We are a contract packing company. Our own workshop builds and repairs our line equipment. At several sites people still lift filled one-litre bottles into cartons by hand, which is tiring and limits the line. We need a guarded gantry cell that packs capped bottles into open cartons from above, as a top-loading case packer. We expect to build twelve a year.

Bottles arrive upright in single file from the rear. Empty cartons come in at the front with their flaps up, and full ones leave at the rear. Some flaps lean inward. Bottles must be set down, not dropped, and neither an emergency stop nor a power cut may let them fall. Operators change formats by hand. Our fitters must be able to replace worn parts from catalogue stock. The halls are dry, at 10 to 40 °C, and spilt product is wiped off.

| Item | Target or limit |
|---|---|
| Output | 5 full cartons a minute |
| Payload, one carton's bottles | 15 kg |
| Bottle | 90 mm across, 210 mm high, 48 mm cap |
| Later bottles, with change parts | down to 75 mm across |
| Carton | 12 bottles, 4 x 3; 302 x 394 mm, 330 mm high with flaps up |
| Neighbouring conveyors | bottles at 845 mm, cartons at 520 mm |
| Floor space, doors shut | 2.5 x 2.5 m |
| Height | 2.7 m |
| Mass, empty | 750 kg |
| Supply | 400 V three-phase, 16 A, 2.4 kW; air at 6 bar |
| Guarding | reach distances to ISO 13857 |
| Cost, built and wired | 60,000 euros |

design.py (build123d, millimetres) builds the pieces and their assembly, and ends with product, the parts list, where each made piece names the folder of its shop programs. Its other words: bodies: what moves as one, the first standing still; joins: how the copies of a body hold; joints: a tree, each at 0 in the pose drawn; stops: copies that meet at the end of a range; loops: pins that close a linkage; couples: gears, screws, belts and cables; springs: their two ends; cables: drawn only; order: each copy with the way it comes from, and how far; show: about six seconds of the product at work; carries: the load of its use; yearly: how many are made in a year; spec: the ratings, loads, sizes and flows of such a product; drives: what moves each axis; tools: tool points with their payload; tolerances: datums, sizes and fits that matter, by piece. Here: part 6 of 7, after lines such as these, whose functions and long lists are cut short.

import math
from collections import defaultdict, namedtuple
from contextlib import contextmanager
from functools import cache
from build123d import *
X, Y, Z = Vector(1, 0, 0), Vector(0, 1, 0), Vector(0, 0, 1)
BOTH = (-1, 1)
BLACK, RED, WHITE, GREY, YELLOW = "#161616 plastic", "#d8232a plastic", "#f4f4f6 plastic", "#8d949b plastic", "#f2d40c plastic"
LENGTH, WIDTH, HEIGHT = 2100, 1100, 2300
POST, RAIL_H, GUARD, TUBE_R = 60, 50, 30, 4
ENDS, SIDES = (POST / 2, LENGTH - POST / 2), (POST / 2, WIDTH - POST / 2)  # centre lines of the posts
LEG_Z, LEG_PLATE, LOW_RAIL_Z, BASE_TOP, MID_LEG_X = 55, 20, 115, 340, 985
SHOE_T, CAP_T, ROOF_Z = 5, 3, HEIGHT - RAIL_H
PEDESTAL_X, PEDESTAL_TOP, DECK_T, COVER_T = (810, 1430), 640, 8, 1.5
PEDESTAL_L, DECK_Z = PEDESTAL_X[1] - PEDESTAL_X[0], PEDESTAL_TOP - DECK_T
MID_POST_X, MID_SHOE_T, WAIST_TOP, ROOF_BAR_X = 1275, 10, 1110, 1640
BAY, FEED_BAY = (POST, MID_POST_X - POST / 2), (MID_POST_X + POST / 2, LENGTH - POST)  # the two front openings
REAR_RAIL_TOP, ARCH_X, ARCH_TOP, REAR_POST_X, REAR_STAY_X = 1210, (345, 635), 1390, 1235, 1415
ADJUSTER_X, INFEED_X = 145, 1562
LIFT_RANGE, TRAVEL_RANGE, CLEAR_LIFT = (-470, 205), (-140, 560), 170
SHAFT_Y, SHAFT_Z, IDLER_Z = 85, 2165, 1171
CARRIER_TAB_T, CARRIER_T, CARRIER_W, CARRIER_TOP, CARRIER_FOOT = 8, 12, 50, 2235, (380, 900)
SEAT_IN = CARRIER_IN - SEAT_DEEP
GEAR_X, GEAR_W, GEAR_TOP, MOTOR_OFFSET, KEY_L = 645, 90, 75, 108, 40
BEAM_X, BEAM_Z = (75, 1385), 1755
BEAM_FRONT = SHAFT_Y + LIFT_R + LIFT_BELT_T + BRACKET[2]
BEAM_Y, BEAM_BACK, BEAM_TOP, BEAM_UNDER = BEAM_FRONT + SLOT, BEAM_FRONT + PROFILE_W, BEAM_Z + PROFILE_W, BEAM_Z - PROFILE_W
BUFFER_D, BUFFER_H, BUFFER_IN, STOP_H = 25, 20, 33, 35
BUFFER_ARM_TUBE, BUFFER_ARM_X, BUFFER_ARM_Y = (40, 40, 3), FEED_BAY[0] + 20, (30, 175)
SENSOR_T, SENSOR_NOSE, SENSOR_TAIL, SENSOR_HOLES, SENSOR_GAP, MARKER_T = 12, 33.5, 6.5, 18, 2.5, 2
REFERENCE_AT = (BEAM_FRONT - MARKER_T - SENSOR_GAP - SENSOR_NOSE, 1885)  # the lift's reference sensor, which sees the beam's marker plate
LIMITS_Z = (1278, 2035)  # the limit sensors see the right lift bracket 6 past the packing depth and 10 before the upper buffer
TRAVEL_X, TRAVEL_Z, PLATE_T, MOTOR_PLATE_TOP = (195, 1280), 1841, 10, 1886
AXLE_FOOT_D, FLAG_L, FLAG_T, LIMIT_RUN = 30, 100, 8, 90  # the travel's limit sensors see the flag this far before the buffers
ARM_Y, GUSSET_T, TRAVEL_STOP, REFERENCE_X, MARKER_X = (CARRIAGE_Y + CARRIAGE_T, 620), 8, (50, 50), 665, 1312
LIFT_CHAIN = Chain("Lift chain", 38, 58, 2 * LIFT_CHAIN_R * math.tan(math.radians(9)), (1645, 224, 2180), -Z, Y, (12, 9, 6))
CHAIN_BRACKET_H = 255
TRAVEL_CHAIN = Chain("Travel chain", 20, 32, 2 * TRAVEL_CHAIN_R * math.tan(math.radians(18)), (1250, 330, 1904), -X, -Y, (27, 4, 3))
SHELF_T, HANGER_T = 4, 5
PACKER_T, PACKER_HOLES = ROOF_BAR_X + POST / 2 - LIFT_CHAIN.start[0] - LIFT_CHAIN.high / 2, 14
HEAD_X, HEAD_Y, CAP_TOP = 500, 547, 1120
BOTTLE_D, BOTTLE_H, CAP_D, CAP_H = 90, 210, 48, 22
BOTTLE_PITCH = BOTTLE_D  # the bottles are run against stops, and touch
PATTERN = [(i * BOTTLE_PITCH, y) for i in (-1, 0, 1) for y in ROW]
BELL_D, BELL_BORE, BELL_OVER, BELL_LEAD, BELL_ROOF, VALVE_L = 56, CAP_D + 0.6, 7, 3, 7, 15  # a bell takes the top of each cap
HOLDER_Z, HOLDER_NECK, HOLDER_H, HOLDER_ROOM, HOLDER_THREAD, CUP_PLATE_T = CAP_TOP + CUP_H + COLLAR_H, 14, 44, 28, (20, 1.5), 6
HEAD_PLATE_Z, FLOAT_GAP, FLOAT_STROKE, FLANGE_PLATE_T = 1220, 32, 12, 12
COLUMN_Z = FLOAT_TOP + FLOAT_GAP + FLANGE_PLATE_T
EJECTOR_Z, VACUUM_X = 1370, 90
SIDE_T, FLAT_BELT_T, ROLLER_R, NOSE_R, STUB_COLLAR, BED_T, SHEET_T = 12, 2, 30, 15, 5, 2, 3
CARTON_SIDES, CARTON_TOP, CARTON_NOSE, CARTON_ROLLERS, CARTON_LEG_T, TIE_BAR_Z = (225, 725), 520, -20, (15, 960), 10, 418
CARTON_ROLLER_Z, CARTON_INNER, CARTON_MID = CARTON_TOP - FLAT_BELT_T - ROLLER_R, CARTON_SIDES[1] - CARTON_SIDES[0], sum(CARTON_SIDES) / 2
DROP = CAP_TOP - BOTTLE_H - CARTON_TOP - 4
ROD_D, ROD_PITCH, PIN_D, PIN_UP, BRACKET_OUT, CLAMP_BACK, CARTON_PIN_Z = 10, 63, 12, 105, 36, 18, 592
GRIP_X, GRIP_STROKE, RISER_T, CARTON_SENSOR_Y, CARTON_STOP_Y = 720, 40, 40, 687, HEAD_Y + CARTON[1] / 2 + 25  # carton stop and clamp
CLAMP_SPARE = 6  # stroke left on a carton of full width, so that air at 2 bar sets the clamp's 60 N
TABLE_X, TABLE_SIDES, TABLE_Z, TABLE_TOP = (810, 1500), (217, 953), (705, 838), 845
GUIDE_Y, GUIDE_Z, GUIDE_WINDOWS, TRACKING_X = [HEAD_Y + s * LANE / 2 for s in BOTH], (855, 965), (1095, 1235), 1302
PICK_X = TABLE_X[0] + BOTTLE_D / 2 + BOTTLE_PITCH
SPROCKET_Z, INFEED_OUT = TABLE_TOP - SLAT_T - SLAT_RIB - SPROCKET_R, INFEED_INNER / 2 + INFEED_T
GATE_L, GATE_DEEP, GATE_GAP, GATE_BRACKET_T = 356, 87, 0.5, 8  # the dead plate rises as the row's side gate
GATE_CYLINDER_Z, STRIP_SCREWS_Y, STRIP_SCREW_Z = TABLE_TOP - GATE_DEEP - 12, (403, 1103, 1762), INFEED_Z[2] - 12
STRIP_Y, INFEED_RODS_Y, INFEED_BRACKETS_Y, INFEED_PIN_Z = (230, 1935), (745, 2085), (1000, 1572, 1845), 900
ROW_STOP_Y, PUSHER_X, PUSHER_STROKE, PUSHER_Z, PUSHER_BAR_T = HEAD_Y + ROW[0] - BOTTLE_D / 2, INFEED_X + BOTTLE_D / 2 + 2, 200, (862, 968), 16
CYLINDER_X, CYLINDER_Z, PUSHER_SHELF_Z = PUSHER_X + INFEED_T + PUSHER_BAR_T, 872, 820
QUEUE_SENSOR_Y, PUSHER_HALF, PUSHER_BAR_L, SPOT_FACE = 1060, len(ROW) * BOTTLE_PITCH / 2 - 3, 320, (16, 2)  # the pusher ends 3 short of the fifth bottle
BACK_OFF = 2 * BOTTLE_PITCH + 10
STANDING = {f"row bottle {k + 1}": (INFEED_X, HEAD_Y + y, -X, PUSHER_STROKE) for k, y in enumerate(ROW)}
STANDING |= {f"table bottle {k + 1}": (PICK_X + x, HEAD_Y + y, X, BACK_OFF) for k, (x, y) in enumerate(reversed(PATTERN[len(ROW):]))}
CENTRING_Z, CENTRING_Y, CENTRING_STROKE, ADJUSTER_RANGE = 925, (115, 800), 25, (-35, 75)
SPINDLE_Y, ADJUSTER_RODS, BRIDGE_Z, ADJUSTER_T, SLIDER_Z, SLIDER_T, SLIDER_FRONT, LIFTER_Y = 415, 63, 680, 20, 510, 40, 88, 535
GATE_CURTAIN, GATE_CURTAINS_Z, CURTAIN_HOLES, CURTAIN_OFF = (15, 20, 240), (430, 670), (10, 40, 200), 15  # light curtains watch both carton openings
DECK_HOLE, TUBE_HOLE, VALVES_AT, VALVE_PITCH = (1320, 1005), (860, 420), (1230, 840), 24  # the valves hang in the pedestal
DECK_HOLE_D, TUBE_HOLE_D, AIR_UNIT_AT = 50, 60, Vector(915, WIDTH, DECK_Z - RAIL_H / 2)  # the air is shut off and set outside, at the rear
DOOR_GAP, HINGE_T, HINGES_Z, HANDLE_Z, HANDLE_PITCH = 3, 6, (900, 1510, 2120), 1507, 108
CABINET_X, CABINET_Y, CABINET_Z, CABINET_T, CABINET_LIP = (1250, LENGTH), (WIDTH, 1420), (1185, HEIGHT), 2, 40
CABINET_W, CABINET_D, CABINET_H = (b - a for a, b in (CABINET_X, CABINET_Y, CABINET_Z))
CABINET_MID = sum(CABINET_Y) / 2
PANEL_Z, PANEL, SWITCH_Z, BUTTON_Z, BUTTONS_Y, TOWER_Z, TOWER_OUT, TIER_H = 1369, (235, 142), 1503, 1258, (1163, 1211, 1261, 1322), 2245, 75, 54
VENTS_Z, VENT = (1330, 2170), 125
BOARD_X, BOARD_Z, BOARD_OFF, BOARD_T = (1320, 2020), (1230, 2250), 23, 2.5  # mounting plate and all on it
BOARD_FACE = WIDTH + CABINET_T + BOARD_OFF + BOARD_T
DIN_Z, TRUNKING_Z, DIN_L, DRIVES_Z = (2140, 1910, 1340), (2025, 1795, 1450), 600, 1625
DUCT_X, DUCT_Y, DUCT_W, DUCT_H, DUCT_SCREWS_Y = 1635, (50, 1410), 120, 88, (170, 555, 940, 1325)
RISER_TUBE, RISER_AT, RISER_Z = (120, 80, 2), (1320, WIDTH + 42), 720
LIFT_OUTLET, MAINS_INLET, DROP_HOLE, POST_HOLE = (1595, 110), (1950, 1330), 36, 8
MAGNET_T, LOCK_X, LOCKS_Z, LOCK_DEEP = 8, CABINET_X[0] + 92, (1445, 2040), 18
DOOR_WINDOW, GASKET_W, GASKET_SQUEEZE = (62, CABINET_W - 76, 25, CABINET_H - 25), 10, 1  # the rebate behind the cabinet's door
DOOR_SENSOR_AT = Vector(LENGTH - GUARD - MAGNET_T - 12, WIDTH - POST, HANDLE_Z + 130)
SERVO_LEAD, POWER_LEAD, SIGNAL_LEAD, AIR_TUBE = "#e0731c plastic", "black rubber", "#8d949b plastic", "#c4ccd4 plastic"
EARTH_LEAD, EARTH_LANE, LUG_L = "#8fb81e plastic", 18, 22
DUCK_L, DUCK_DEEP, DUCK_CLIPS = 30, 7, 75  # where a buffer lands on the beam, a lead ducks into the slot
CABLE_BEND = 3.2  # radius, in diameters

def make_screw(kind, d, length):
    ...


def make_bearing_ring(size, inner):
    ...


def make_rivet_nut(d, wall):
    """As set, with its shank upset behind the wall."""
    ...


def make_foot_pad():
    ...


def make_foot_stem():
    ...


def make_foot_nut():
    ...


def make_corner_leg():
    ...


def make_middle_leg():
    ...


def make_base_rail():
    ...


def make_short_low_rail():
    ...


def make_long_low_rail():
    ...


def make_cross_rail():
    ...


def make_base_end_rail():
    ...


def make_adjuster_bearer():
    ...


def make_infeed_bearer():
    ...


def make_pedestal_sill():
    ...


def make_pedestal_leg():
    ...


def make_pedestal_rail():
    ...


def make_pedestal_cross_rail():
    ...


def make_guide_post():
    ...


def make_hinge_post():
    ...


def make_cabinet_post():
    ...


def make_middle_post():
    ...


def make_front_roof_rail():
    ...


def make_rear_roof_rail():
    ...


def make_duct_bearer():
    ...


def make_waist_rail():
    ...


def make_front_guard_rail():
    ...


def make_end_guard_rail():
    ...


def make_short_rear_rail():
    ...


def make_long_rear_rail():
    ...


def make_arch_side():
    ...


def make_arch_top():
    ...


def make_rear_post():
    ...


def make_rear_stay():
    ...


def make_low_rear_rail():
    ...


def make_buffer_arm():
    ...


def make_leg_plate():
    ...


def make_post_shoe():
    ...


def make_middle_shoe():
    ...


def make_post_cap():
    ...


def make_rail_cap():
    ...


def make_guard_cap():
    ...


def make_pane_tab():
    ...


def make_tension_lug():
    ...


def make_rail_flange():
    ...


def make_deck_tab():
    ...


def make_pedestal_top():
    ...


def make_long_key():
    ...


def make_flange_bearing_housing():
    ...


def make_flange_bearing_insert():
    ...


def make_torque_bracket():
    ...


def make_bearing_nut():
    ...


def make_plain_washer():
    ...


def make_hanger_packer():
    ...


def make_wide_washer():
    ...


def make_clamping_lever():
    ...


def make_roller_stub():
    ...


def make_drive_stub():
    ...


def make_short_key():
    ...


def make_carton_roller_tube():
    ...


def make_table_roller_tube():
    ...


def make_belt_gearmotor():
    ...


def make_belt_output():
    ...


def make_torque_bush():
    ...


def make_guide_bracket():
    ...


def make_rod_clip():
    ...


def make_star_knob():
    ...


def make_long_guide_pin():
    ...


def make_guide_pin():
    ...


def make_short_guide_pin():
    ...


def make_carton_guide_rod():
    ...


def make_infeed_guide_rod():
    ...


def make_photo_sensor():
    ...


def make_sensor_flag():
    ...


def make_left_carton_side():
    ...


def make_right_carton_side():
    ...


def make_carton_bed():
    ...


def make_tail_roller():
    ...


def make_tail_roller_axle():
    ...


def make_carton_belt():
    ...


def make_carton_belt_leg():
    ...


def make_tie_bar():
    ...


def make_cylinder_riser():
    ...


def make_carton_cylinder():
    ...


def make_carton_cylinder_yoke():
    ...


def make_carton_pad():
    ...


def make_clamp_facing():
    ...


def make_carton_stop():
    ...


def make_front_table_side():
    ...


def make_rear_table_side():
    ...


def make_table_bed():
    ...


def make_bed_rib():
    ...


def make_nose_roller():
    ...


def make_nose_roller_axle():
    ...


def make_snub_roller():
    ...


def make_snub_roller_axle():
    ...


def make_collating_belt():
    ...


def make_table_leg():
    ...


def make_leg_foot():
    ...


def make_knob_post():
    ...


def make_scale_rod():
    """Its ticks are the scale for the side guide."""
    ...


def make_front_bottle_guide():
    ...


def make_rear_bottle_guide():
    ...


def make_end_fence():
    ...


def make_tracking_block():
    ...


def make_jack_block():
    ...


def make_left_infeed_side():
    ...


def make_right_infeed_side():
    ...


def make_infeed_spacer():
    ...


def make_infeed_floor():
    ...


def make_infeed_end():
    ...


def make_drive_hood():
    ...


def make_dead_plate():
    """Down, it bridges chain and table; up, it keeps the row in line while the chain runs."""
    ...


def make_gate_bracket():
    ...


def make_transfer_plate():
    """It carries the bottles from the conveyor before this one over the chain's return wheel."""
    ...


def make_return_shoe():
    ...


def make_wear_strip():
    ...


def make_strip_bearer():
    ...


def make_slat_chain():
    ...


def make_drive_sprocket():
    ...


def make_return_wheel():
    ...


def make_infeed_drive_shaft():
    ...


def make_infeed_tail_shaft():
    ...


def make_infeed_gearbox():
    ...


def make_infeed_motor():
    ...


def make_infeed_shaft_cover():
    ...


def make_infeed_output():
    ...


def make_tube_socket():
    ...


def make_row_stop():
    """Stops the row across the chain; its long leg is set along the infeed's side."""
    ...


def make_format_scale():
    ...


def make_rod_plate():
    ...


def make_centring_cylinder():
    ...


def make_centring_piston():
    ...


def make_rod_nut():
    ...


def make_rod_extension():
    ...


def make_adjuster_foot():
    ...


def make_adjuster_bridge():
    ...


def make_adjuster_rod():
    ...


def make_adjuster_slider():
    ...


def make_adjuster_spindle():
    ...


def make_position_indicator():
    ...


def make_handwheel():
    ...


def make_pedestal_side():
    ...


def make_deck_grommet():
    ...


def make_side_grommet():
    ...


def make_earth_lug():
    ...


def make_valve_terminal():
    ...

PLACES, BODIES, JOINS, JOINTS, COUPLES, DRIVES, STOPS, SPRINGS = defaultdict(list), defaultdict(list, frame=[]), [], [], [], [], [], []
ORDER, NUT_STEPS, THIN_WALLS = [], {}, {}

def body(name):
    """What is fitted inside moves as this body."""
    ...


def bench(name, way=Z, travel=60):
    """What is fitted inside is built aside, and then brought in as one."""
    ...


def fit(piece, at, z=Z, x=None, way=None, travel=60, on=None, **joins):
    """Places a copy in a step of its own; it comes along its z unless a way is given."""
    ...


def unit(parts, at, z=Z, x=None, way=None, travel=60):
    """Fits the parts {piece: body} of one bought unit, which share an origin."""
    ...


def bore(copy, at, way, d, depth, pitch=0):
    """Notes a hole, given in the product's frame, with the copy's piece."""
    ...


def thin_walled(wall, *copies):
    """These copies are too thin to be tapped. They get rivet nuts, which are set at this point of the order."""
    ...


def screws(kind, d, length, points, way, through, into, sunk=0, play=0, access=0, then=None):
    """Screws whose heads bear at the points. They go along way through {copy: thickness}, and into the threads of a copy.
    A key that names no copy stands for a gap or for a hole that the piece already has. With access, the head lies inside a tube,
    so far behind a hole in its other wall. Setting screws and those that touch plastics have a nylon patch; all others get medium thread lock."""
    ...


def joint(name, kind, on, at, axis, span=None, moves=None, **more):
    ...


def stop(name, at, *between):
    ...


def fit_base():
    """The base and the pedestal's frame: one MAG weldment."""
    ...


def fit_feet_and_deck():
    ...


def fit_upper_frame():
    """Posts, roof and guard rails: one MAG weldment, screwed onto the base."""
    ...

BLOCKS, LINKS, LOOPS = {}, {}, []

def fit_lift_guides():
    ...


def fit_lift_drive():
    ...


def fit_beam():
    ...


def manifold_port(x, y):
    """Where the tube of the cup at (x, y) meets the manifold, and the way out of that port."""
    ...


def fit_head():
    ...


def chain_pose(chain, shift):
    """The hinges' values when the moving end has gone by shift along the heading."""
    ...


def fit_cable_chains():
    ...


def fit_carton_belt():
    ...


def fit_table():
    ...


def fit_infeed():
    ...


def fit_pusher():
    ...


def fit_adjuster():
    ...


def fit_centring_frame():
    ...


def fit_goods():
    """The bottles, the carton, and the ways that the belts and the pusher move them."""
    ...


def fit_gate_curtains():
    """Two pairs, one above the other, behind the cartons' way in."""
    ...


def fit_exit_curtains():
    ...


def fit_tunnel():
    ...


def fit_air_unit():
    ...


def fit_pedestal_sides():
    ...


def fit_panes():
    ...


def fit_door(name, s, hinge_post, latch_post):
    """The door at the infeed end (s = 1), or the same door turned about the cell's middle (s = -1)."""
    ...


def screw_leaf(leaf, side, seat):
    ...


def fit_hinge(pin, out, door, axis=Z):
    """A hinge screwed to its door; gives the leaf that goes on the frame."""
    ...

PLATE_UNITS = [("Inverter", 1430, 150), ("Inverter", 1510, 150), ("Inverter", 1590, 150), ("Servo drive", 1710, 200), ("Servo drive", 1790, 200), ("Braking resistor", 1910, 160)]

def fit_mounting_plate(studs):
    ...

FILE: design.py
def fit_operator_side(shell):
    inside = LENGTH - CABINET_T

    def mount(parts, z, hole, points):
        copy = unit(dict.fromkeys(parts), (LENGTH, CABINET_MID, z), X, travel=80)[0]
        if hole:
            bore(shell, (LENGTH, CABINET_MID, z), -X, hole, CABINET_T)
        screws("Button", 4, 6, [(inside, CABINET_MID + u, z + v) for u, v in points], X, {shell: CABINET_T}, copy, then=[X * -100, Y * 400])  # into its metal inserts

    mount(("Touch panel",), PANEL_Z, 0, [(i * (PANEL[0] / 2 - 7), j * 55) for i in BOTH for j in BOTH])
    mount(("Main switch", "Main switch plate", "Main switch knob"), SWITCH_Z, 45, [(-24, -24), (24, 24)])
    mount(("Tower bracket", "Green tier", "Yellow tier", "Red tier"), TOWER_Z, 12, [(0, -24), (0, 24)])
    for y, parts in zip(BUTTONS_Y, (["Stop button"], ["Start button"], ["Mode selector"], ["Emergency stop collar", "Emergency stop button"])):
        bore(shell, (LENGTH, y, BUTTON_Z), -X, 22.5, CABINET_T)
        unit(dict.fromkeys(parts), (LENGTH, y, BUTTON_Z), X)
        fit("Contact block", (inside, y, BUTTON_Z), -X, way=[X * -100, Y * 400])


def fit_cabinet():
    (x0, x1), (y0, y1), (z0, z1) = CABINET_X, CABINET_Y, CABINET_Z
    with bench("cabinet", Y, 100):
        shell = fit("Cabinet shell", (x0, y0, z0))  # TIG welded
        studs = {fit("Plate stud", (x, y0 + CABINET_T, z), Y, weld=[shell]): (x, z) for x in (BOARD_X[0] + 25, BOARD_X[1] - 25) for z in (BOARD_Z[0] + 40, BOARD_Z[1] - 40)}
        rest = fit("Door stop", (x0, y1 - LOCK_DEEP + CABINET_T, z0), -Y, way=Z, travel=CABINET_H, weld=[shell])
        roof = fit("Cabinet roof", (x0, y0, z1 - CABINET_T), weld=[shell])
        floor = fit("Cabinet floor", (x0, y0, z0), way=-Z, weld=[shell])
        riser = fit("Cable riser", (*RISER_AT, RISER_Z), way=-Z, weld=[floor])
        thin_walled(CABINET_T, shell, roof, floor)
        fit("Floor grommet", (RISER_AT[0], RISER_AT[1] + 6, z0 + CABINET_T), travel=20, snap=[floor])
        fit("Riser bush", (*RISER_AT, RISER_Z), -Z, travel=15, press=[riser])
        fit_earth("cabinet", floor, (1850, 1300, z0 + CABINET_T), Z, -Y)
        bore(floor, (*MAINS_INLET, z0), Z, 25.5, CABINET_T)
        fit("Mains inlet", (*MAINS_INLET, z0), -Z)
        fit("Inlet nut", (*MAINS_INLET, z0 + CABINET_T), travel=20)
    for seat, inward, points in (("Rear roof rail-1", -Z, [(x, z1 - RAIL_H / 2) for x in (1350, 1750, 1980)]), ("Cabinet post-1", Z - X, [(LENGTH - 46, z) for z in (1210, 1700, 2150)])):
        screws("Button", 6, 12, [(x, y0 + CABINET_T, z) for x, z in points], -Y, {shell: CABINET_T}, seat, play=1.4, then=[Y * 60, inward * 60, Y * 300])
    bore("Cabinet post-1", DOOR_SENSOR_AT, Y, POST_HOLE, POST)
    bore(shell, DOOR_SENSOR_AT + Y * POST, Y, POST_HOLE, CABINET_T)
    fit("Post grommet", DOOR_SENSOR_AT + Y * (POST + CABINET_T), Y, way=[Y * 70, X * -100, Y * 400], snap=["Cabinet post-1"])
    fit_operator_side(shell)
    fit_mounting_plate(studs)
    fit("Door gasket", (x0, y1 - CABINET_T + GASKET_SQUEEZE, z0), -Y, way=Y, glue=[rest])
    pin_x = x1 - CABINET_LIP - DOOR_GAP / 2
    with bench("cabinet door", Y), body("cabinet door"):
        door = fit("Cabinet door", (x0 + CABINET_LIP + DOOR_GAP, y1, z0 + CABINET_T + DOOR_GAP))
        thin_walled(CABINET_T, door)
        leaves = [fit_hinge(Vector(pin_x, y1 + HINGE_T, z), Y, door) for z in (z0 + 150, z1 - 150)]
        stud = Vector(1920, y1 - CABINET_T, z0 + 55)
        screws("Button", 5, 12, [stud + Y * CABINET_T], -Y, {door: CABINET_T}, None)
        fit_earth("cabinet door", None, stud, -Y, X)
        fit("Earth nut", stud - Y, -Y, travel=20)
        locks = {}
        for k, at in enumerate(Vector(LOCK_X, y1, z) for z in LOCKS_Z):
            name = f"cabinet lock {k + 1}"
            bore(door, at, -Y, 22.5, CABINET_T)
            housing, spindle = unit({"Lock housing": None, "Lock spindle": name}, at, Y, -X)
            fit("Housing nut", at - Y * CABINET_T, -Y)
            joint(name, "hinge", "cabinet door", at, Y, (0, 90), holds_by=[spindle, housing])
            locks[name] = at, spindle
    for leaf in leaves:
        screw_leaf(leaf, -1, shell)
    for (name, (at, spindle)), piece, z in zip(locks.items(), ("Filter fan", "Outlet filter"), VENTS_Z):
        by_vent = [Y * -120, Z * (z - at.Z), X * -200]
        with body(name):
            fit("Lock tongue", at, Y, -X, by_vent)
            screws("Button", 5, 10, [at - Y * (LOCK_DEEP + 4)], Y, {"tongue": 0.5}, spindle, then=by_vent)
        copy = fit(piece, (x0, CABINET_MID, z), -X)
        screws("Button", 4, 16, [(x0 - 6, CABINET_MID + s * (VENT / 2 + 8), z + s * (VENT / 2 + 8)) for s in BOTH], X, {copy: 6}, shell)
    joint("cabinet door", "hinge", "frame", (pin_x, y1 + HINGE_T, z1 - 150), -Z, (0, 180), after=dict.fromkeys(locks, 90))
    stop("cabinet door", 0, door, rest)
    stop("cabinet door", 180, leaf, leaf.replace("Fixed", "Moving"))

    with bench("roof duct"):
        duct = fit("Roof duct", (DUCT_X, 0, HEIGHT))
        for y, s in zip((DUCT_Y[0] + CABINET_T, DUCT_Y[1]), BOTH):
            fit("Duct end", (DUCT_X, y, HEIGHT), -Y, way=Y * s, weld=[duct])
        thin_walled(CABINET_T, duct)
        fit("Outlet grommet", (*LIFT_OUTLET, HEIGHT + CABINET_T), travel=100, snap=[duct])
        fit_earth("roof duct", duct, (DUCT_X + 47, 1000, HEIGHT + CABINET_T), Z, Y)
    for seat, ys in (("Duct bearer-1", (130, 600, 980)), (roof, (1360,))):
        screws("Button", 5, 12, [(ROOF_BAR_X, y, HEIGHT + CABINET_T) for y in ys], -Z, {duct: CABINET_T}, seat, play=1.5)
    drop = (LIFT_CHAIN.start[0], LIFT_CHAIN.start[1], HEIGHT)
    bore(duct, Vector(drop) + Z * CABINET_T, -Z, DROP_HOLE, CABINET_T)
    bore("Duct bearer-1", drop, -Z, DROP_HOLE, RAIL_H)
    fit("Drop grommet", Vector(drop) + Z * CABINET_T, travel=150, snap=["Duct bearer-1"])
    fit("Roof grommet", (DUCT_X, CABINET_MID, HEIGHT + CABINET_T), travel=100, snap=[roof])
    lid = fit("Duct lid", (DUCT_X, 0, HEIGHT))
    for s in BOTH:
        screws("Button", 4, 12, [(DUCT_X + s * (DUCT_W / 2 + COVER_T), y, HEIGHT + DUCT_H - 14) for y in DUCT_SCREWS_Y], X * -s, {lid: COVER_T}, duct, play=0.5)


CABLES, EARTHS = [], {}


def fit_earth(name, holder, at, out, toward):
    """An earth wire's lug on a bare spot, with a screw that holds nothing else."""
    fit("Earth lug", at, out, toward, travel=20)
    if holder:
        screws("Button", 5, 12 if holder in NUT_STEPS else 10, [Vector(at) + out], -out, {"lug": 1}, holder)
    EARTHS[name] = Vector(at) + toward * LUG_L + out * 3


def fit_cable_holders():
    for x in (250, 500, 780, 1050, 1450):
        holder = fit("Bundle holder", (x, POST, ROOF_Z + 15), Y, -X)
        screws("Button", 5, 12, [(x, POST + 3, ROOF_Z + 33)], -Y, {holder: 3}, "Front roof rail-1", then=[Y * 80])
    for post, x, levels in (("Middle post-1", MID_POST_X - 3, (1330, 1560, 1790, 2150)), ("Guide post-1", LENGTH - DOOR_SENSOR_AT.X - 1, (1850, 2120))):
        for z in levels:
            fit("Cable clip", (x, POST, z), Y, Z, travel=20, glue=[post])
    fit_earth("upper frame", "Rear stay-1", (REAR_STAY_X, WIDTH, 725), Y, -Z)
    fit_earth("base", "Pedestal rail-2", (1332, WIDTH, DECK_Z - RAIL_H / 2), Y, Z)


def to(**place):
    return place


def cable(d, finish, start, *moves, on="frame"):
    """A cable from start. A move is a place to go to, a chain with the lane to take in it, or the body that carries the cable from there on."""
    corners = [(on, Vector(start), None)]
    for move in moves:
        if isinstance(move, dict):
            corners.append((on, Vector(*(move.get(axis, value) for axis, value in zip("xyz", corners[-1][1]))), None))
        elif isinstance(move, str):
            on = move
        else:
            corners += [(name, middle + Y * move[1], way) for _, name, middle, way in LINKS[move[0].name]]
            on = corners[-1][0]
    ways, through = [(b[1] - a[1]).normalized() for a, b in zip(corners, corners[1:])], []
    for (name, p, link_way), a, b in zip(corners, [ways[0], *ways], [*ways, ways[-1]]):
        t = CABLE_BEND * d * math.tan(math.radians(a.get_angle(b)) / 2)
        through += [[name, list(q), list(way)] for q, way in ([(p, link_way or a)] if link_way or t < 0.1 else [(p - a * t, a), (p + b * t, b)])]
    CABLES.append({"d": d, "finish": finish, "through": through})


def wire_cabinet():
    top, middle, low = TRUNKING_Z
    breakers, contactors, supply, relay = (DIN_Z[0] - h / 2 for h in (90, 85, 125, 100))
    above, below, strips = DIN_Z[1] + 50, DIN_Z[1] - 50, DIN_Z[2] + 30
    drives = [(x, DRIVES_Z + h / 2) for _, x, h in PLATE_UNITS]

    def link(finish, height, a, first, b, second, lane=0):
        """From unit to unit in the trunking, round its right end if they lie at different ones."""
        round_end = [to(x=1995 + lane), to(z=second - lane)] if first != second else []
        cable(5, finish, (a[0], BOARD_FACE + height, a[1]), to(z=first + lane), *round_end, to(x=b[0]), to(z=b[1]))

    link(POWER_LEAD, 20, (1510, breakers), top, (1590, contactors), top, 12)
    link(POWER_LEAD, 26, (1590, contactors), top, (1630, contactors), top, 12)
    link(POWER_LEAD, 20, (1470, breakers), top, (1710, supply), top, 6)
    link(SIGNAL_LEAD, 20, (1750, supply), top, (1830, relay), top, 12)
    for k, x in enumerate((1430, 1550, 1630)):
        link(SIGNAL_LEAD, 26 + 6 * k, (1750, supply), top, (x, above), top, -12)
    for k, x in enumerate((1590, 1790)):
        link(SIGNAL_LEAD, 26 + 6 * k, (1750, supply), top, (x, strips), low, 6)
    link(SIGNAL_LEAD, 56, (1830, relay), top, (1590, contactors), top, -6)
    for k, terminal in enumerate(drives[:5]):
        link(POWER_LEAD, 31 + 5 * k, (1630, contactors), top, terminal, middle)
        link(SIGNAL_LEAD, 20 + 5 * (k % 2), drives[k - 1] if k else (1390, below), middle, terminal, middle, -12)
    link(SIGNAL_LEAD, 38, (1750, supply), top, drives[4], middle, -6)
    link(YELLOW, 44, (1830, relay), top, drives[4], middle, -6)
    for k in range(4):  # 24 V and safe torque off go on from drive to drive
        link(SIGNAL_LEAD, 32 + 5 * (k % 2), drives[k + 1], middle, drives[k], middle, -6)
        link(YELLOW, 44 + 5 * (k % 2), drives[k + 1], middle, drives[k], middle, -6)
    link(SIGNAL_LEAD, 32, (1750, supply), top, (1870, relay), top, 6)
    link(YELLOW, 38, (1870, relay), top, (1830, relay), top, 6)
    link(YELLOW, 44, (1870, relay), top, (1470, strips), low, 6)
    link(YELLOW, 20, (1830, relay), top, (1870, strips), low, 6)
    link(POWER_LEAD, 25, drives[4], middle, drives[5], middle, -12)
    link(SIGNAL_LEAD, 20, (1550, below), middle, (1510, strips), low, 12)
    link(SIGNAL_LEAD, 26, (1630, below), middle, (1830, strips), low, 12)

    back = LENGTH - 60
    cable(12, POWER_LEAD, (*MAINS_INLET, CABINET_Z[0] + 10), to(z=SWITCH_Z - 10), to(y=CABINET_MID - 10), to(x=back))
    cable(8, POWER_LEAD, (back, CABINET_MID + 8, SWITCH_Z + 10), to(x=1995), to(z=2235), to(y=1170), to(x=1430), to(z=DIN_Z[0] + 45))
    cable(6, SIGNAL_LEAD, (LENGTH - 38, 1345, PANEL_Z), to(x=2010), to(z=DIN_Z[1]), to(x=1450), to(y=BOARD_FACE + 82))
    for k, y in enumerate(BUTTONS_Y[:3]):
        cable(4, SIGNAL_LEAD, (LENGTH - 50, y, BUTTON_Z), to(x=2030), to(x=1980, y=1155, z=BUTTON_Z + 8 * k), to(x=1870 + 20 * k), to(z=DIN_Z[2] - 30))
    cable(5, YELLOW, (LENGTH - 50, BUTTONS_Y[3], BUTTON_Z), to(x=2025), to(z=DIN_Z[0] - 15), to(x=1830), to(y=BOARD_FACE + 120))
    cable(5, SIGNAL_LEAD, (LENGTH + 8, CABINET_MID, TOWER_Z), to(x=2035), to(y=1150), to(z=1400), to(x=1930), to(z=strips))
    cable(4, SIGNAL_LEAD, (CABINET_X[0] + 45, CABINET_MID + 52, VENTS_Z[0] - 52), to(x=1750), to(y=1155), to(z=DIN_Z[2] - 30))
    cable(5, YELLOW, DOOR_SENSOR_AT, to(y=1290), to(z=DIN_Z[0]), to(x=1830), to(y=BOARD_FACE + 120))


def wire_gantry():
    module, servo, roof, drop = BOARD_FACE + 82, DRIVES_Z + 100, ROOF_Z + 15, LIFT_CHAIN.start
    over, low_buffer = BEAM_UNDER + CHAIN_BRACKET_H + 35, BAY[1] - BUFFER_IN

    def signal(x, y, z, level):
        """From signal module 2 up into the roof duct."""
        return (x, module, DIN_Z[1] + z), to(y=y), to(z=HEIGHT + level)

    def to_outlet(y):
        return to(y=400), to(x=LIFT_OUTLET[0], y=250), to(y=LIFT_OUTLET[1] + y)

    def to_chain(y):
        return to(y=500), to(x=drop[0], y=350), to(y=drop[1] + y), (LIFT_CHAIN, y)

    def out_of_slot(buffer_x, z):
        return to(x=buffer_x - DUCK_L), to(x=buffer_x - 2 * DUCK_L, z=z)

    cable(11, SERVO_LEAD, (1790, 1278, servo), to(z=2060), to(x=1625), to(z=HEIGHT + 72), *to_outlet(-12), to(z=roof), to(x=GEAR_X - 240), to(y=285, z=SHAFT_Z + 70), to(z=SHAFT_Z - 10), to(x=GEAR_X - 195))
    cable(5, SIGNAL_LEAD, (1830, BOARD_FACE + 120, DIN_Z[0] + 15), to(y=1268), to(z=2250), to(x=1612), to(z=HEIGHT + 58), *to_outlet(-2), to(z=roof), to(x=120),
          to(z=roof - 38), to(y=150), to(x=LENGTH - DOOR_SENSOR_AT.X), to(y=POST + 3.2), to(z=DOOR_SENSOR_AT.Z + 36))
    for k, z in enumerate(LIMITS_Z):
        cable(4, SIGNAL_LEAD, *signal(1615 + 6 * k, 1245, 20, 30 - 8 * k), *to_outlet(4 + 5 * k), to(z=roof), to(x=BAY[1] + 22 - 6 * k), to(y=POST + 3),
              to(z=z), to(y=116), to(x=BAY[1] - SEAT_IN + CARRIER_T / 2 + SENSOR_TAIL))
    cable(4, SIGNAL_LEAD, *signal(1627, 1245, 20, 16), *to_outlet(14), to(z=roof), to(x=FEED_BAY[0] - 22), to(y=POST + 3), to(z=REFERENCE_AT[1] + 45),
          to(x=FEED_BAY[0] + 11), to(y=REFERENCE_AT[0] + 10), to(z=REFERENCE_AT[1] + 13))
    cable(10, POWER_LEAD, (1710, 1276, servo), to(z=1800), to(x=1642), to(z=HEIGHT + 58), *to_chain(-5), to(z=over + 20), to(y=520), to(x=TRAVEL_X[1]), to(z=TRAVEL_Z + 90), to(y=475))
    cable(4, SIGNAL_LEAD, *signal(1633, 1245, 20, 46), *to_chain(-13), to(z=over), to(y=BEAM_Y), to(z=BEAM_TOP - DUCK_DEEP),
          *out_of_slot(BUFFER_ARM_X, BEAM_TOP + 3), to(x=REFERENCE_X), to(y=BEAM_FRONT))
    limits = [HEAD_X + reach + s * (FLAG_L / 2 - LIMIT_RUN) for s, reach in zip(BOTH, TRAVEL_RANGE)]
    cable(4, SIGNAL_LEAD, *signal(1649, 1245, 20, 46), to(y=500), to(x=drop[0] - 9, y=350), to(y=drop[1] - 8), to(z=ROOF_Z - 8), (LIFT_CHAIN, -EARTH_LANE), to(z=over - 10),
          to(y=BEAM_Y), to(x=BEAM_X[1] + 12), to(z=BEAM_UNDER - 3), to(x=low_buffer + 2 * DUCK_L), to(x=low_buffer + DUCK_L, z=BEAM_UNDER + DUCK_DEEP),
          *out_of_slot(low_buffer, BEAM_UNDER - 3), to(x=limits[1] + 13))
    cable(4, SIGNAL_LEAD, (limits[1] - 13, BEAM_Y, BEAM_UNDER - 2), to(x=limits[0] + 13), on="beam")

    def to_ejector(lane, side):
        return (*to_chain(lane), to(z=over + 4 * side), to(y=TRAVEL_CHAIN.start[1] + 8 * side), to(z=TRAVEL_CHAIN.start[2]), (TRAVEL_CHAIN, 8 * side),
                to(x=HEAD_X + 140 - 4 * side), to(y=HEAD_Y - 6 * side), to(x=HEAD_X + 36), to(z=EJECTOR_Z + 36))

    cable(6, SIGNAL_LEAD, *signal(1641, 1245, 20, 36), *to_ejector(4, 1))
    cable(6, AIR_TUBE, AIR_UNIT_AT + Vector(80, 65), to(x=DECK_HOLE[0] - 10), to(z=1225), to(y=1330),
          to(z=2225), to(x=1652), to(y=CABINET_MID), to(z=HEIGHT + 26), *to_ejector(11, -1))
    for d, finish, z in ((6, AIR_TUBE, 20), (4, SIGNAL_LEAD, -20)):
        cable(d, finish, (HEAD_X + 33, HEAD_Y + 32, EJECTOR_Z + z), to(y=HEAD_Y + 58), to(x=HEAD_X - 33), to(y=HEAD_Y + 32), on="carriage")
    cable(4, SIGNAL_LEAD, (HEAD_X + 33, HEAD_Y + 32, EJECTOR_Z - 30), to(y=HEAD_Y + 100), to(z=COLUMN_Z - FLANGE_PLATE_T - 6), to(x=HEAD_X + 22, y=HEAD_Y + 70),
          to(y=HEAD_Y + 13), on="carriage")
    for s in BOTH:
        cable(6, AIR_TUBE, (HEAD_X + s * 33, HEAD_Y, EJECTOR_Z - 36), to(z=COLUMN_Z + 30), to(x=HEAD_X + s * VACUUM_X), "head", to(z=HEAD_PLATE_Z), on="carriage")
    for k, (x, y) in enumerate(PATTERN):
        port, out = manifold_port(x, y)
        cable(4, AIR_TUBE, (HEAD_X + x + (20 if x < 0 else -20), HEAD_Y + y, HOLDER_Z + HOLDER_H + 11), to(x=port.X), "head", to(y=port.Y + out.Y * VALVE_L, z=port.Z), on=f"cup {k + 1}")


def wire_earth():
    """One wire from the earth terminals to each body of metal."""
    under, over, drop = DIN_Z[2] - 30, DIN_Z[2] + 30, LIFT_CHAIN.start

    def earth(name, start, *moves):
        cable(4, EARTH_LEAD, start, *moves, dict(zip("xyz", EARTHS[name])))

    def riser(k, x, z):
        return (1530 + 15 * k, 1135, under), to(z=1292 - 6 * k), to(x=x), to(z=z)

    def duct(k):
        return (1725 + 15 * k, 1156, over), to(z=1400), to(y=1345), to(z=2200 + 8 * k), to(x=DUCT_X + 6 * k), to(y=CABINET_MID), to(z=HEIGHT + 10), to(y=1180)

    cable(4, EARTH_LEAD, (MAINS_INLET[0] - 9, MAINS_INLET[1], CABINET_Z[0] + 10), to(z=1225), to(x=1830), to(y=1156), to(z=under))
    cable(4, EARTH_LEAD, (1725, 1156, under), to(z=under - 25), to(x=1615), to(z=under))
    earth("cabinet", (1850, 1156, under), to(z=EARTHS["cabinet"].Z))
    earth("mounting plate", (1790, BOARD_FACE + 8, under))
    earth("cabinet door", (1810, 1156, under), to(z=EARTHS["cabinet door"].Z), to(y=1360), to(x=1995), "cabinet door", to(y=EARTHS["cabinet door"].Y))
    earth("roof duct", *duct(1), to(x=EARTHS["roof duct"].X, y=1100, z=EARTHS["roof duct"].Z))
    earth("beam", *duct(0), to(x=drop[0] + 9, y=350), to(y=drop[1] + 8), to(z=ROOF_Z - 8), (LIFT_CHAIN, EARTH_LANE),
          to(z=BEAM_UNDER + CHAIN_BRACKET_H + 20), to(x=EARTHS["beam"].X + 40), to(z=EARTHS["beam"].Z))
    earth("carton conveyor", *riser(0, 1295, 672), to(y=1068), to(x=EARTHS["carton conveyor"].X), to(y=EARTHS["carton conveyor"].Y))
    earth("table", *riser(1, 1303, 672), to(y=EARTHS["table"].Y), to(z=EARTHS["table"].Z))
    earth("base", *riser(2, 1332, 672), to(y=EARTHS["base"].Y))
    earth("infeed", *riser(3, 1350, 698), to(x=1440, y=1165), to(x=EARTHS["infeed"].X), to(z=EARTHS["infeed"].Z))
    earth("upper frame", *riser(4, 1363, 672), to(x=REAR_STAY_X), to(y=EARTHS["upper frame"].Y))


def wire_conveyors():
    def motor(k, x):
        """From an inverter down the riser and onto the pedestal."""
        return 8, POWER_LEAD, (PLATE_UNITS[k][1], 1215 + 10 * k, DRIVES_Z - 75), to(z=1500 - 12 * k), to(x=x), to(y=1145), to(z=PEDESTAL_TOP + 5)

    def signal(d, k, x, y=1156):
        """From terminal strip 1, the same way."""
        return d, SIGNAL_LEAD, (1410 + 16 * k, y, DIN_Z[2] - 30), to(z=1255 - 10 * (k % 5)), to(x=x), to(z=PEDESTAL_TOP + 20)

    cable(*motor(0, 1280), to(y=1060), to(x=785), to(z=365), to(y=805), to(x=75), to(z=CARTON_ROLLER_Z + 42), to(x=120))
    cable(*motor(1, 1290), to(y=1048), to(x=1010), to(z=822), to(x=798))
    cable(*motor(2, 1356), to(y=1040), to(x=1470), to(y=400), to(x=1700), to(y=305))
    cable(*signal(4, 0, 1300), to(y=1038), to(x=1100), to(y=CARTON_SENSOR_Y), to(x=797), to(z=CARTON_PIN_Z), to(x=778))
    cable(*signal(8, 1, 1325), to(y=DECK_HOLE[1]), to(z=590), to(x=1270), to(y=VALVES_AT[1] + 60))
    cable(*signal(4, 2, 1338), to(y=180), to(x=PICK_X + BOTTLE_PITCH), to(z=TABLE_TOP + BOTTLE_H - CAP_H / 2), to(y=GUIDE_Y[0] - SHEET_T - 38))
    cable(*signal(4, 3, 1346), to(y=175), to(x=1465), to(z=TABLE_TOP + 60), to(x=INFEED_X), to(y=ROW_STOP_Y - SHEET_T - 38))
    cable(*signal(4, 4, 1362), to(y=QUEUE_SENSOR_Y), to(x=1425), to(z=INFEED_PIN_Z), to(x=INFEED_X - INFEED_OUT - PACKER_T - HANGER_T - 38))
    cable(8, AIR_TUBE, AIR_UNIT_AT + Vector(80, 25, -10), to(x=1311), to(z=685), to(y=DECK_HOLE[1] + 11), to(z=590), to(x=VALVES_AT[0]), to(y=VALVES_AT[1] + 60))
    cable(4, SIGNAL_LEAD, AIR_UNIT_AT + Vector(80, 12, 10), to(x=1318), to(z=675), to(y=DECK_HOLE[1] - 12), to(z=610), to(x=1285), to(y=VALVES_AT[1] + 60))
    # The curtains' leads: to each receiver, from there under the belt to its sender, and on to the upper receiver.
    (left, right), foot, rear, front = (x + s * SIDE_T / 2 for x, s in zip(CARTON_SIDES, BOTH)), GATE_CURTAINS_Z[0], WIDTH + 10, CARTON_SIDES[1] + SIDE_T + CARTON_LEG_T + 8
    cable(*signal(5, 5, 1281, 1162)[:-1], to(z=700), to(x=790), to(z=395), to(y=rear + 4), to(x=right), to(z=foot))
    cable(*signal(5, 6, 1290, 1162)[:-1], to(z=692), to(x=799), to(z=BASE_TOP + 10), to(y=110), to(z=395), to(x=front + 4), to(y=SIDES[0] + 4), to(z=foot))
    cable(4, SIGNAL_LEAD, (right, rear - 4, foot), to(z=BASE_TOP - 10), to(x=left), to(z=foot))
    cable(4, SIGNAL_LEAD, (front, SIDES[0] - 4, foot), to(z=368), to(y=POST + 6), to(x=BAY[0] + CURTAIN_OFF + 10), to(y=SIDES[0]), to(z=foot))
    cable(4, SIGNAL_LEAD, (front, SIDES[0] + 10, PEDESTAL_TOP + 3), to(y=POST + 10), to(x=BAY[1] - 8), to(z=GATE_CURTAINS_Z[1] + 20), to(y=SIDES[0] + 10))

    def valve(k, lane, j):
        """One of a cylinder's two air tubes, or its sensors' lead (j = 0), from the valve terminal to the hole in the pedestal's side."""
        return 6 if j else 4, AIR_TUBE if j else SIGNAL_LEAD, (VALVES_AT[0] + VALVE_PITCH * (k - 2) + 7 * j, TUBE_HOLE[0] + lane, DECK_Z - 70), to(z=TUBE_HOLE[1] + 7 * (j if k > 2 else -j))

    for j in (-1, 0, 1):
        for k, y in enumerate((CARTON_STOP_Y, HEAD_Y)):
            cable(*valve(k, 8 * k - 8, j), to(x=787 + 4 * k), to(y=y + 12 * j), to(z=CARTON_PIN_Z - 16))
        cable(*valve(2, 8, j), to(x=250), to(y=LIFTER_Y + 75), to(x=ADJUSTER_X + 7 * j), "height", to(z=SLIDER_Z + SLIDER_T + 47 + 36 * j), to(y=LIFTER_Y + 15 - 2 * abs(j)))
        cable(*valve(4, -9, j), to(x=INFEED_X - INFEED_OUT - GATE_BRACKET_T - 16 - 7 * j), to(z=GATE_CYLINDER_Z - 45 + 16 * j), to(y=HEAD_Y + 38))
        cable(*valve(3, 0, j), to(x=PEDESTAL_X[1] + 22 - 7 * j), to(z=735), to(y=HEAD_Y + 106 + 7 * j), to(x=CYLINDER_X + 60), to(z=CYLINDER_Z + 45 + 7 * j),
              to(y=HEAD_Y + 59), to(x=CYLINDER_X + 260 - 100 * j), to(y=HEAD_Y + 24))


def show_steps():
    """One packing cycle, from the table into the carton."""
    roller, pick = 360 / (2 * math.pi * (ROLLER_R + FLAT_BELT_T / 2)), TABLE_TOP + BOTTLE_H - CAP_TOP
    rows, table = ({name: reach for name, (*_, reach) in STANDING.items() if name.startswith(lot)} for lot in ("row", "table"))
    released = GRIP_STROKE - CLAMP_SPARE
    moves = [(0.5, {"lift": CLEAR_LIFT, "collating belt": BACK_OFF * roller, **table}),
             (0.9, {"travel": PICK_X - HEAD_X, "carton clamp": released, "carton belt": 200}),
             (0.6, {"lift": pick, "carton clamp": 0}),
             (0.7, {"pusher": PUSHER_STROKE, **rows}),
             (0.8, {"lift": CLEAR_LIFT, "pusher": 0}),
             (1.1, {"travel": 0, "centring": -CENTRING_STROKE, "collating belt": 0, "side gate": -GRIP_STROKE, **dict.fromkeys(table, 0)}),
             (1.5, {"lift": -DROP, "infeed": 200}),
             (0.3, {"carton stop": GRIP_STROKE, "carton clamp": released, "infeed": 240})]
    now, steps = defaultdict(float), []
    for seconds, goal in moves:
        start, count = dict(now), 16 if "lift" in goal or "travel" in goal else 4
        for k in range(1, count + 1):
            share = (1 - math.cos(math.pi * k / count)) / 2
            now |= {name: round(start.get(name, 0) + (value - start.get(name, 0)) * share, 3) for name, value in goal.items()}
            links = chain_pose(LIFT_CHAIN, -now["lift"]) if "lift" in goal else chain_pose(TRAVEL_CHAIN, -now["travel"]) if "travel" in goal else {}
            steps.append({"move": {name: now[name] for name in goal} | links, "seconds": seconds / count, "steady": True})
    return steps


fit_base()
fit_pedestal_sides()
fit_feet_and_deck()
fit_carton_belt()
fit_table()
fit_adjuster()
fit_upper_frame()
fit_infeed()
fit_pusher()
fit_lift_guides()
fit_centring_frame()
fit_lift_drive()
fit_beam()
fit_head()
fit_cable_chains()
fit_cable_holders()
fit_goods()
fit_gate_curtains()
fit_panes()
fit_exit_curtains()
fit_tunnel()
fit_air_unit()
fit_cabinet()
fit_door("infeed door", 1, "Hinge post-1", "Cabinet post-1")
fit_door("carton door", -1, "Hinge post-2", "Guide post-1")
wire_cabinet()
wire_gantry()
wire_conveyors()
wire_earth()

if __name__ == "__main__":
    assembly = Compound(children=[
        *[at * make_base_rail() for at in PLACES["Base rail"]],  # Base rail
        *[at * make_corner_leg() for at in PLACES["Corner leg"]],  # Corner leg
        *[at * make_middle_leg() for at in PLACES["Middle leg"]],  # Middle leg
        *[at * make_short_low_rail() for at in PLACES["Short low rail"]],  # Short low rail
        *[at * make_long_low_rail() for at in PLACES["Long low rail"]],  # Long low rail
        *[at * make_leg_plate() for at in PLACES["Leg plate"]],  # Leg plate
        *[at * make_pedestal_leg() for at in PLACES["Pedestal leg"]],  # Pedestal leg
        *[at * make_pedestal_rail() for at in PLACES["Pedestal rail"]],  # Pedestal rail
        *[at * make_rail_cap() for at in PLACES["Rail cap"]],  # Rail cap
        *[at * make_pane_tab() for at in PLACES["Pane tab"]],  # Pane tab

        *[at * make_cross_rail() for at in PLACES["Cross rail"]],  # Cross rail
        *[at * make_base_end_rail() for at in PLACES["Base end rail"]],  # Base end rail
        *[at * make_pedestal_sill() for at in PLACES["Pedestal sill"]],  # Pedestal sill
        *[at * make_adjuster_bearer() for at in PLACES["Adjuster bearer"]],  # Adjuster bearer
        *[at * make_infeed_bearer() for at in PLACES["Infeed bearer"]],  # Infeed bearer
        *[at * make_pedestal_cross_rail() for at in PLACES["Pedestal cross rail"]],  # Pedestal cross rail
        *[at * make_pedestal_side() for at in PLACES["Pedestal side"]],  # Pedestal side
        *[at * make_screw("Button", 5, 12) for at in PLACES["Button screw M5x12"]],  # Button screw M5x12
        *[at * make_rivet_nut(5, 2.5) for at in PLACES["Rivet nut M5x2.5"]],  # Rivet nut M5x2.5
        *[at * make_side_grommet() for at in PLACES["Side grommet"]],  # Side grommet
        *[at * make_foot_pad() for at in PLACES["Foot pad"]],  # Foot pad
        *[at * make_foot_stem() for at in PLACES["Foot stem"]],  # Foot stem
        *[at * make_foot_nut() for at in PLACES["Foot nut"]],  # Foot nut
        *[at * make_pedestal_top() for at in PLACES["Pedestal top"]],  # Pedestal top
        *[at * make_valve_terminal() for at in PLACES["Valve terminal"]],  # Valve terminal
        *[at * make_screw("Button", 5, 10) for at in PLACES["Button screw M5x10"]],  # Button screw M5x10
        *[at * make_screw("Button", 6, 20) for at in PLACES["Button screw M6x20"]],  # Button screw M6x20
        *[at * make_rivet_nut(6, 2.5) for at in PLACES["Rivet nut M6x2.5"]],  # Rivet nut M6x2.5
        *[at * make_deck_grommet() for at in PLACES["Deck grommet"]],  # Deck grommet
        *[at * make_right_carton_side() for at in PLACES["Right carton side"]],  # Right carton side
        *[at * make_tail_roller_axle() for at in PLACES["Tail roller axle"]],  # Tail roller axle
        *[at * make_tail_roller() for at in PLACES["Tail roller"]],  # Tail roller
        *[at * make_carton_roller_tube() for at in PLACES["Carton roller tube"]],  # Carton roller tube
        *[at * make_roller_stub() for at in PLACES["Roller stub"]],  # Roller stub
        *[at * make_drive_stub() for at in PLACES["Drive stub"]],  # Drive stub
        *[at * make_bearing_ring("6002", True) for at in PLACES["Bearing 6002 inner ring"]],  # Bearing 6002 inner ring
        *[at * make_bearing_ring("6002", False) for at in PLACES["Bearing 6002 outer ring"]],  # Bearing 6002 outer ring
        *[at * make_carton_bed() for at in PLACES["Carton bed"]],  # Carton bed
        *[at * make_screw("Cap", 6, 50) for at in PLACES["Cap screw M6x50"]],  # Cap screw M6x50
        *[at * make_screw("Button", 5, 20) for at in PLACES["Button screw M5x20"]],  # Button screw M5x20
        *[at * make_rivet_nut(5, 2) for at in PLACES["Rivet nut M5x2"]],  # Rivet nut M5x2
        *[at * make_carton_belt() for at in PLACES["Carton belt"]],  # Carton belt
        *[at * make_left_carton_side() for at in PLACES["Left carton side"]],  # Left carton side
        *[at * make_carton_belt_leg() for at in PLACES["Carton belt leg"]],  # Carton belt leg
        *[at * make_guide_bracket() for at in PLACES["Guide bracket"]],  # Guide bracket
        *[at * make_screw("Button", 6, 25) for at in PLACES["Button screw M6x25"]],  # Button screw M6x25
        *[at * make_long_guide_pin() for at in PLACES["Long guide pin"]],  # Long guide pin
        *[at * make_rod_clip() for at in PLACES["Rod clip"]],  # Rod clip
        *[at * make_screw("Button", 6, 30) for at in PLACES["Button screw M6x30"]],  # Button screw M6x30
        *[at * make_star_knob() for at in PLACES["Star knob"]],  # Star knob
        *[at * make_carton_guide_rod() for at in PLACES["Carton guide rod"]],  # Carton guide rod
        *[at * make_guide_pin() for at in PLACES["Guide pin"]],  # Guide pin
        *[at * make_screw("Set", 8, 16) for at in PLACES["Set screw M8x16"]],  # Set screw M8x16
        *[at * make_tie_bar() for at in PLACES["Tie bar"]],  # Tie bar
        *[at * make_cylinder_riser() for at in PLACES["Cylinder riser"]],  # Cylinder riser
        *[at * make_carton_cylinder() for at in PLACES["Carton cylinder"]],  # Carton cylinder
        *[at * make_carton_cylinder_yoke() for at in PLACES["Carton cylinder yoke"]],  # Carton cylinder yoke
        *[at * make_screw("Cap", 5, 45) for at in PLACES["Cap screw M5x45"]],  # Cap screw M5x45
        *[at * make_carton_pad() for at in PLACES["Carton pad"]],  # Carton pad
        *[at * make_screw("Cap", 5, 12) for at in PLACES["Cap screw M5x12"]],  # Cap screw M5x12
        *[at * make_clamp_facing() for at in PLACES["Clamp facing"]],  # Clamp facing
        *[at * make_carton_stop() for at in PLACES["Carton stop"]],  # Carton stop
        *[at * make_sensor_flag() for at in PLACES["Sensor flag"]],  # Sensor flag
        *[at * make_screw("Button", 5, 16) for at in PLACES["Button screw M5x16"]],  # Button screw M5x16
        *[at * make_photo_sensor() for at in PLACES["Photo sensor"]],  # Photo sensor
        *[at * make_earth_lug() for at in PLACES["Earth lug"]],  # Earth lug
        *[at * make_short_key() for at in PLACES["Short key"]],  # Short key
        *[at * make_belt_gearmotor() for at in PLACES["Belt gearmotor"]],  # Belt gearmotor
        *[at * make_belt_output() for at in PLACES["Belt output"]],  # Belt output
        *[at * make_wide_washer() for at in PLACES["Wide washer"]],  # Wide washer
        *[at * make_torque_bush() for at in PLACES["Torque bush"]],  # Torque bush
        *[at * make_screw("Cap", 6, 20) for at in PLACES["Cap screw M6x20"]],  # Cap screw M6x20
        *[at * make_front_table_side() for at in PLACES["Front table side"]],  # Front table side
        *[at * make_table_roller_tube() for at in PLACES["Table roller tube"]],  # Table roller tube
        *[at * make_nose_roller_axle() for at in PLACES["Nose roller axle"]],  # Nose roller axle
        *[at * make_nose_roller() for at in PLACES["Nose roller"]],  # Nose roller
        *[at * make_snub_roller_axle() for at in PLACES["Snub roller axle"]],  # Snub roller axle
        *[at * make_snub_roller() for at in PLACES["Snub roller"]],  # Snub roller
        *[at * make_table_bed() for at in PLACES["Table bed"]],  # Table bed
        *[at * make_bed_rib() for at in PLACES["Bed rib"]],  # Bed rib
        *[at * make_screw("Button", 8, 25) for at in PLACES["Button screw M8x25"]],  # Button screw M8x25
        *[at * make_screw("Cap", 5, 50) for at in PLACES["Cap screw M5x50"]],  # Cap screw M5x50
        *[at * make_collating_belt() for at in PLACES["Collating belt"]],  # Collating belt
        *[at * make_rear_table_side() for at in PLACES["Rear table side"]],  # Rear table side
        *[at * make_tracking_block() for at in PLACES["Tracking block"]],  # Tracking block
        *[at * make_jack_block() for at in PLACES["Jack block"]],  # Jack block
        *[at * make_screw("Button", 8, 40) for at in PLACES["Button screw M8x40"]],  # Button screw M8x40
        *[at * make_screw("Cap", 6, 90) for at in PLACES["Cap screw M6x90"]],  # Cap screw M6x90
        *[at * make_leg_foot() for at in PLACES["Leg foot"]],  # Leg foot
        *[at * make_table_leg() for at in PLACES["Table leg"]],  # Table leg
        *[at * make_screw("Cap", 6, 16) for at in PLACES["Cap screw M6x16"]],  # Cap screw M6x16
        *[at * make_screw("Cap", 6, 25) for at in PLACES["Cap screw M6x25"]],  # Cap screw M6x25
        *[at * make_knob_post() for at in PLACES["Knob post"]],  # Knob post
        *[at * make_front_bottle_guide() for at in PLACES["Front bottle guide"]],  # Front bottle guide
        *[at * make_scale_rod() for at in PLACES["Scale rod"]],  # Scale rod
        *[at * make_rear_bottle_guide() for at in PLACES["Rear bottle guide"]],  # Rear bottle guide
        *[at * make_end_fence() for at in PLACES["End fence"]],  # End fence
        *[at * make_screw("Button", 6, 16) for at in PLACES["Button screw M6x16"]],  # Button screw M6x16
        *[at * make_adjuster_foot() for at in PLACES["Adjuster foot"]],  # Adjuster foot
        *[at * make_adjuster_rod() for at in PLACES["Adjuster rod"]],  # Adjuster rod
        *[at * make_adjuster_slider() for at in PLACES["Adjuster slider"]],  # Adjuster slider
        *[at * make_adjuster_spindle() for at in PLACES["Adjuster spindle"]],  # Adjuster spindle
        *[at * make_clamping_lever() for at in PLACES["Clamping lever"]],  # Clamping lever
        *[at * make_adjuster_bridge() for at in PLACES["Adjuster bridge"]],  # Adjuster bridge
        *[at * make_screw("Cap", 8, 25) for at in PLACES["Cap screw M8x25"]],  # Cap screw M8x25
        *[at * make_position_indicator() for at in PLACES["Position indicator"]],  # Position indicator
        *[at * make_screw("Cap", 5, 35) for at in PLACES["Cap screw M5x35"]],  # Cap screw M5x35
        *[at * make_handwheel() for at in PLACES["Handwheel"]],  # Handwheel
        *[at * make_screw("Set", 6, 12) for at in PLACES["Set screw M6x12"]],  # Set screw M6x12
        *[at * make_centring_cylinder() for at in PLACES["Centring cylinder"]],  # Centring cylinder
        *[at * make_centring_piston() for at in PLACES["Centring piston"]],  # Centring piston
        *[at * make_rod_nut() for at in PLACES["Rod nut"]],  # Rod nut
        *[at * make_rod_extension() for at in PLACES["Rod extension"]],  # Rod extension
        *[at * make_rod_plate() for at in PLACES["Rod plate"]],  # Rod plate
        *[at * make_front_roof_rail() for at in PLACES["Front roof rail"]],  # Front roof rail
        *[at * make_guide_post() for at in PLACES["Guide post"]],  # Guide post
        *[at * make_hinge_post() for at in PLACES["Hinge post"]],  # Hinge post
        *[at * make_middle_post() for at in PLACES["Middle post"]],  # Middle post
        *[at * make_waist_rail() for at in PLACES["Waist rail"]],  # Waist rail
        *[at * make_front_guard_rail() for at in PLACES["Front guard rail"]],  # Front guard rail
        *[at * make_buffer_arm() for at in PLACES["Buffer arm"]],  # Buffer arm
        *[at * make_tension_lug() for at in PLACES["Tension lug"]],  # Tension lug
        *[at * make_torque_bracket() for at in PLACES["Torque bracket"]],  # Torque bracket
        *[at * make_end_guard_rail() for at in PLACES["End guard rail"]],  # End guard rail
        *[at * make_duct_bearer() for at in PLACES["Duct bearer"]],  # Duct bearer
        *[at * make_rear_roof_rail() for at in PLACES["Rear roof rail"]],  # Rear roof rail
        *[at * make_cabinet_post() for at in PLACES["Cabinet post"]],  # Cabinet post
        *[at * make_short_rear_rail() for at in PLACES["Short rear rail"]],  # Short rear rail
        *[at * make_long_rear_rail() for at in PLACES["Long rear rail"]],  # Long rear rail
        *[at * make_arch_side() for at in PLACES["Arch side"]],  # Arch side
        *[at * make_arch_top() for at in PLACES["Arch top"]],  # Arch top
        *[at * make_guard_cap() for at in PLACES["Guard cap"]],  # Guard cap
        *[at * make_rear_post() for at in PLACES["Rear post"]],  # Rear post
        *[at * make_rear_stay() for at in PLACES["Rear stay"]],  # Rear stay
        *[at * make_low_rear_rail() for at in PLACES["Low rear rail"]],  # Low rear rail
        *[at * make_rail_flange() for at in PLACES["Rail flange"]],  # Rail flange
        *[at * make_post_shoe() for at in PLACES["Post shoe"]],  # Post shoe
        *[at * make_middle_shoe() for at in PLACES["Middle shoe"]],  # Middle shoe
        *[at * make_post_cap() for at in PLACES["Post cap"]],  # Post cap
        *[at * make_screw("Cap", 8, 30) for at in PLACES["Cap screw M8x30"]],  # Cap screw M8x30
        *[at * make_rivet_nut(8, 2.5) for at in PLACES["Rivet nut M8x2.5"]],  # Rivet nut M8x2.5
        *[at * make_deck_tab() for at in PLACES["Deck tab"]],  # Deck tab
        *[at * make_left_infeed_side() for at in PLACES["Left infeed side"]],  # Left infeed side
        *[at * make_infeed_spacer() for at in PLACES["Infeed spacer"]],  # Infeed spacer
        *[at * make_infeed_floor() for at in PLACES["Infeed floor"]],  # Infeed floor
        *[at * make_infeed_end() for at in PLACES["Infeed end"]],  # Infeed end
        *[at * make_strip_bearer() for at in PLACES["Strip bearer"]],  # Strip bearer
        *[at * make_wear_strip() for at in PLACES["Wear strip"]],  # Wear strip
        *[at * make_infeed_drive_shaft() for at in PLACES["Infeed drive shaft"]],  # Infeed drive shaft
        *[at * make_long_key() for at in PLACES["Long key"]],  # Long key
        *[at * make_drive_sprocket() for at in PLACES["Drive sprocket"]],  # Drive sprocket
        *[at * make_flange_bearing_housing() for at in PLACES["Flange bearing housing"]],  # Flange bearing housing
        *[at * make_flange_bearing_insert() for at in PLACES["Flange bearing insert"]],  # Flange bearing insert
        *[at * make_screw("Set", 6, 8) for at in PLACES["Set screw M6x8"]],  # Set screw M6x8
        *[at * make_screw("Cap", 10, 30) for at in PLACES["Cap screw M10x30"]],  # Cap screw M10x30
        *[at * make_bearing_nut() for at in PLACES["Bearing nut"]],  # Bearing nut
        *[at * make_infeed_tail_shaft() for at in PLACES["Infeed tail shaft"]],  # Infeed tail shaft
        *[at * make_return_wheel() for at in PLACES["Return wheel"]],  # Return wheel
        *[at * make_right_infeed_side() for at in PLACES["Right infeed side"]],  # Right infeed side
        *[at * make_return_shoe() for at in PLACES["Return shoe"]],  # Return shoe
        *[at * make_slat_chain() for at in PLACES["Slat chain"]],  # Slat chain
        *[at * make_infeed_gearbox() for at in PLACES["Infeed gearbox"]],  # Infeed gearbox
        *[at * make_infeed_motor() for at in PLACES["Infeed motor"]],  # Infeed motor
        *[at * make_infeed_shaft_cover() for at in PLACES["Infeed shaft cover"]],  # Infeed shaft cover
        *[at * make_infeed_output() for at in PLACES["Infeed output"]],  # Infeed output
        *[at * make_drive_hood() for at in PLACES["Drive hood"]],  # Drive hood
        *[at * make_transfer_plate() for at in PLACES["Transfer plate"]],  # Transfer plate
        *[at * make_gate_bracket() for at in PLACES["Gate bracket"]],  # Gate bracket
        *[at * make_dead_plate() for at in PLACES["Dead plate"]],  # Dead plate
        *[at * make_plain_washer() for at in PLACES["Plain washer"]],  # Plain washer
        *[at * make_short_guide_pin() for at in PLACES["Short guide pin"]],  # Short guide pin
        *[at * make_infeed_guide_rod() for at in PLACES["Infeed guide rod"]],  # Infeed guide rod
        *[at * make_row_stop() for at in PLACES["Row stop"]],  # Row stop
        *[at * make_screw("Button", 5, 8) for at in PLACES["Button screw M5x8"]],  # Button screw M5x8
        *[at * make_format_scale() for at in PLACES["Format scale"]],  # Format scale
        *[at * make_hanger_packer() for at in PLACES["Hanger packer"]],  # Hanger packer
        *[at * make_tube_socket() for at in PLACES["Tube socket"]],  # Tube socket
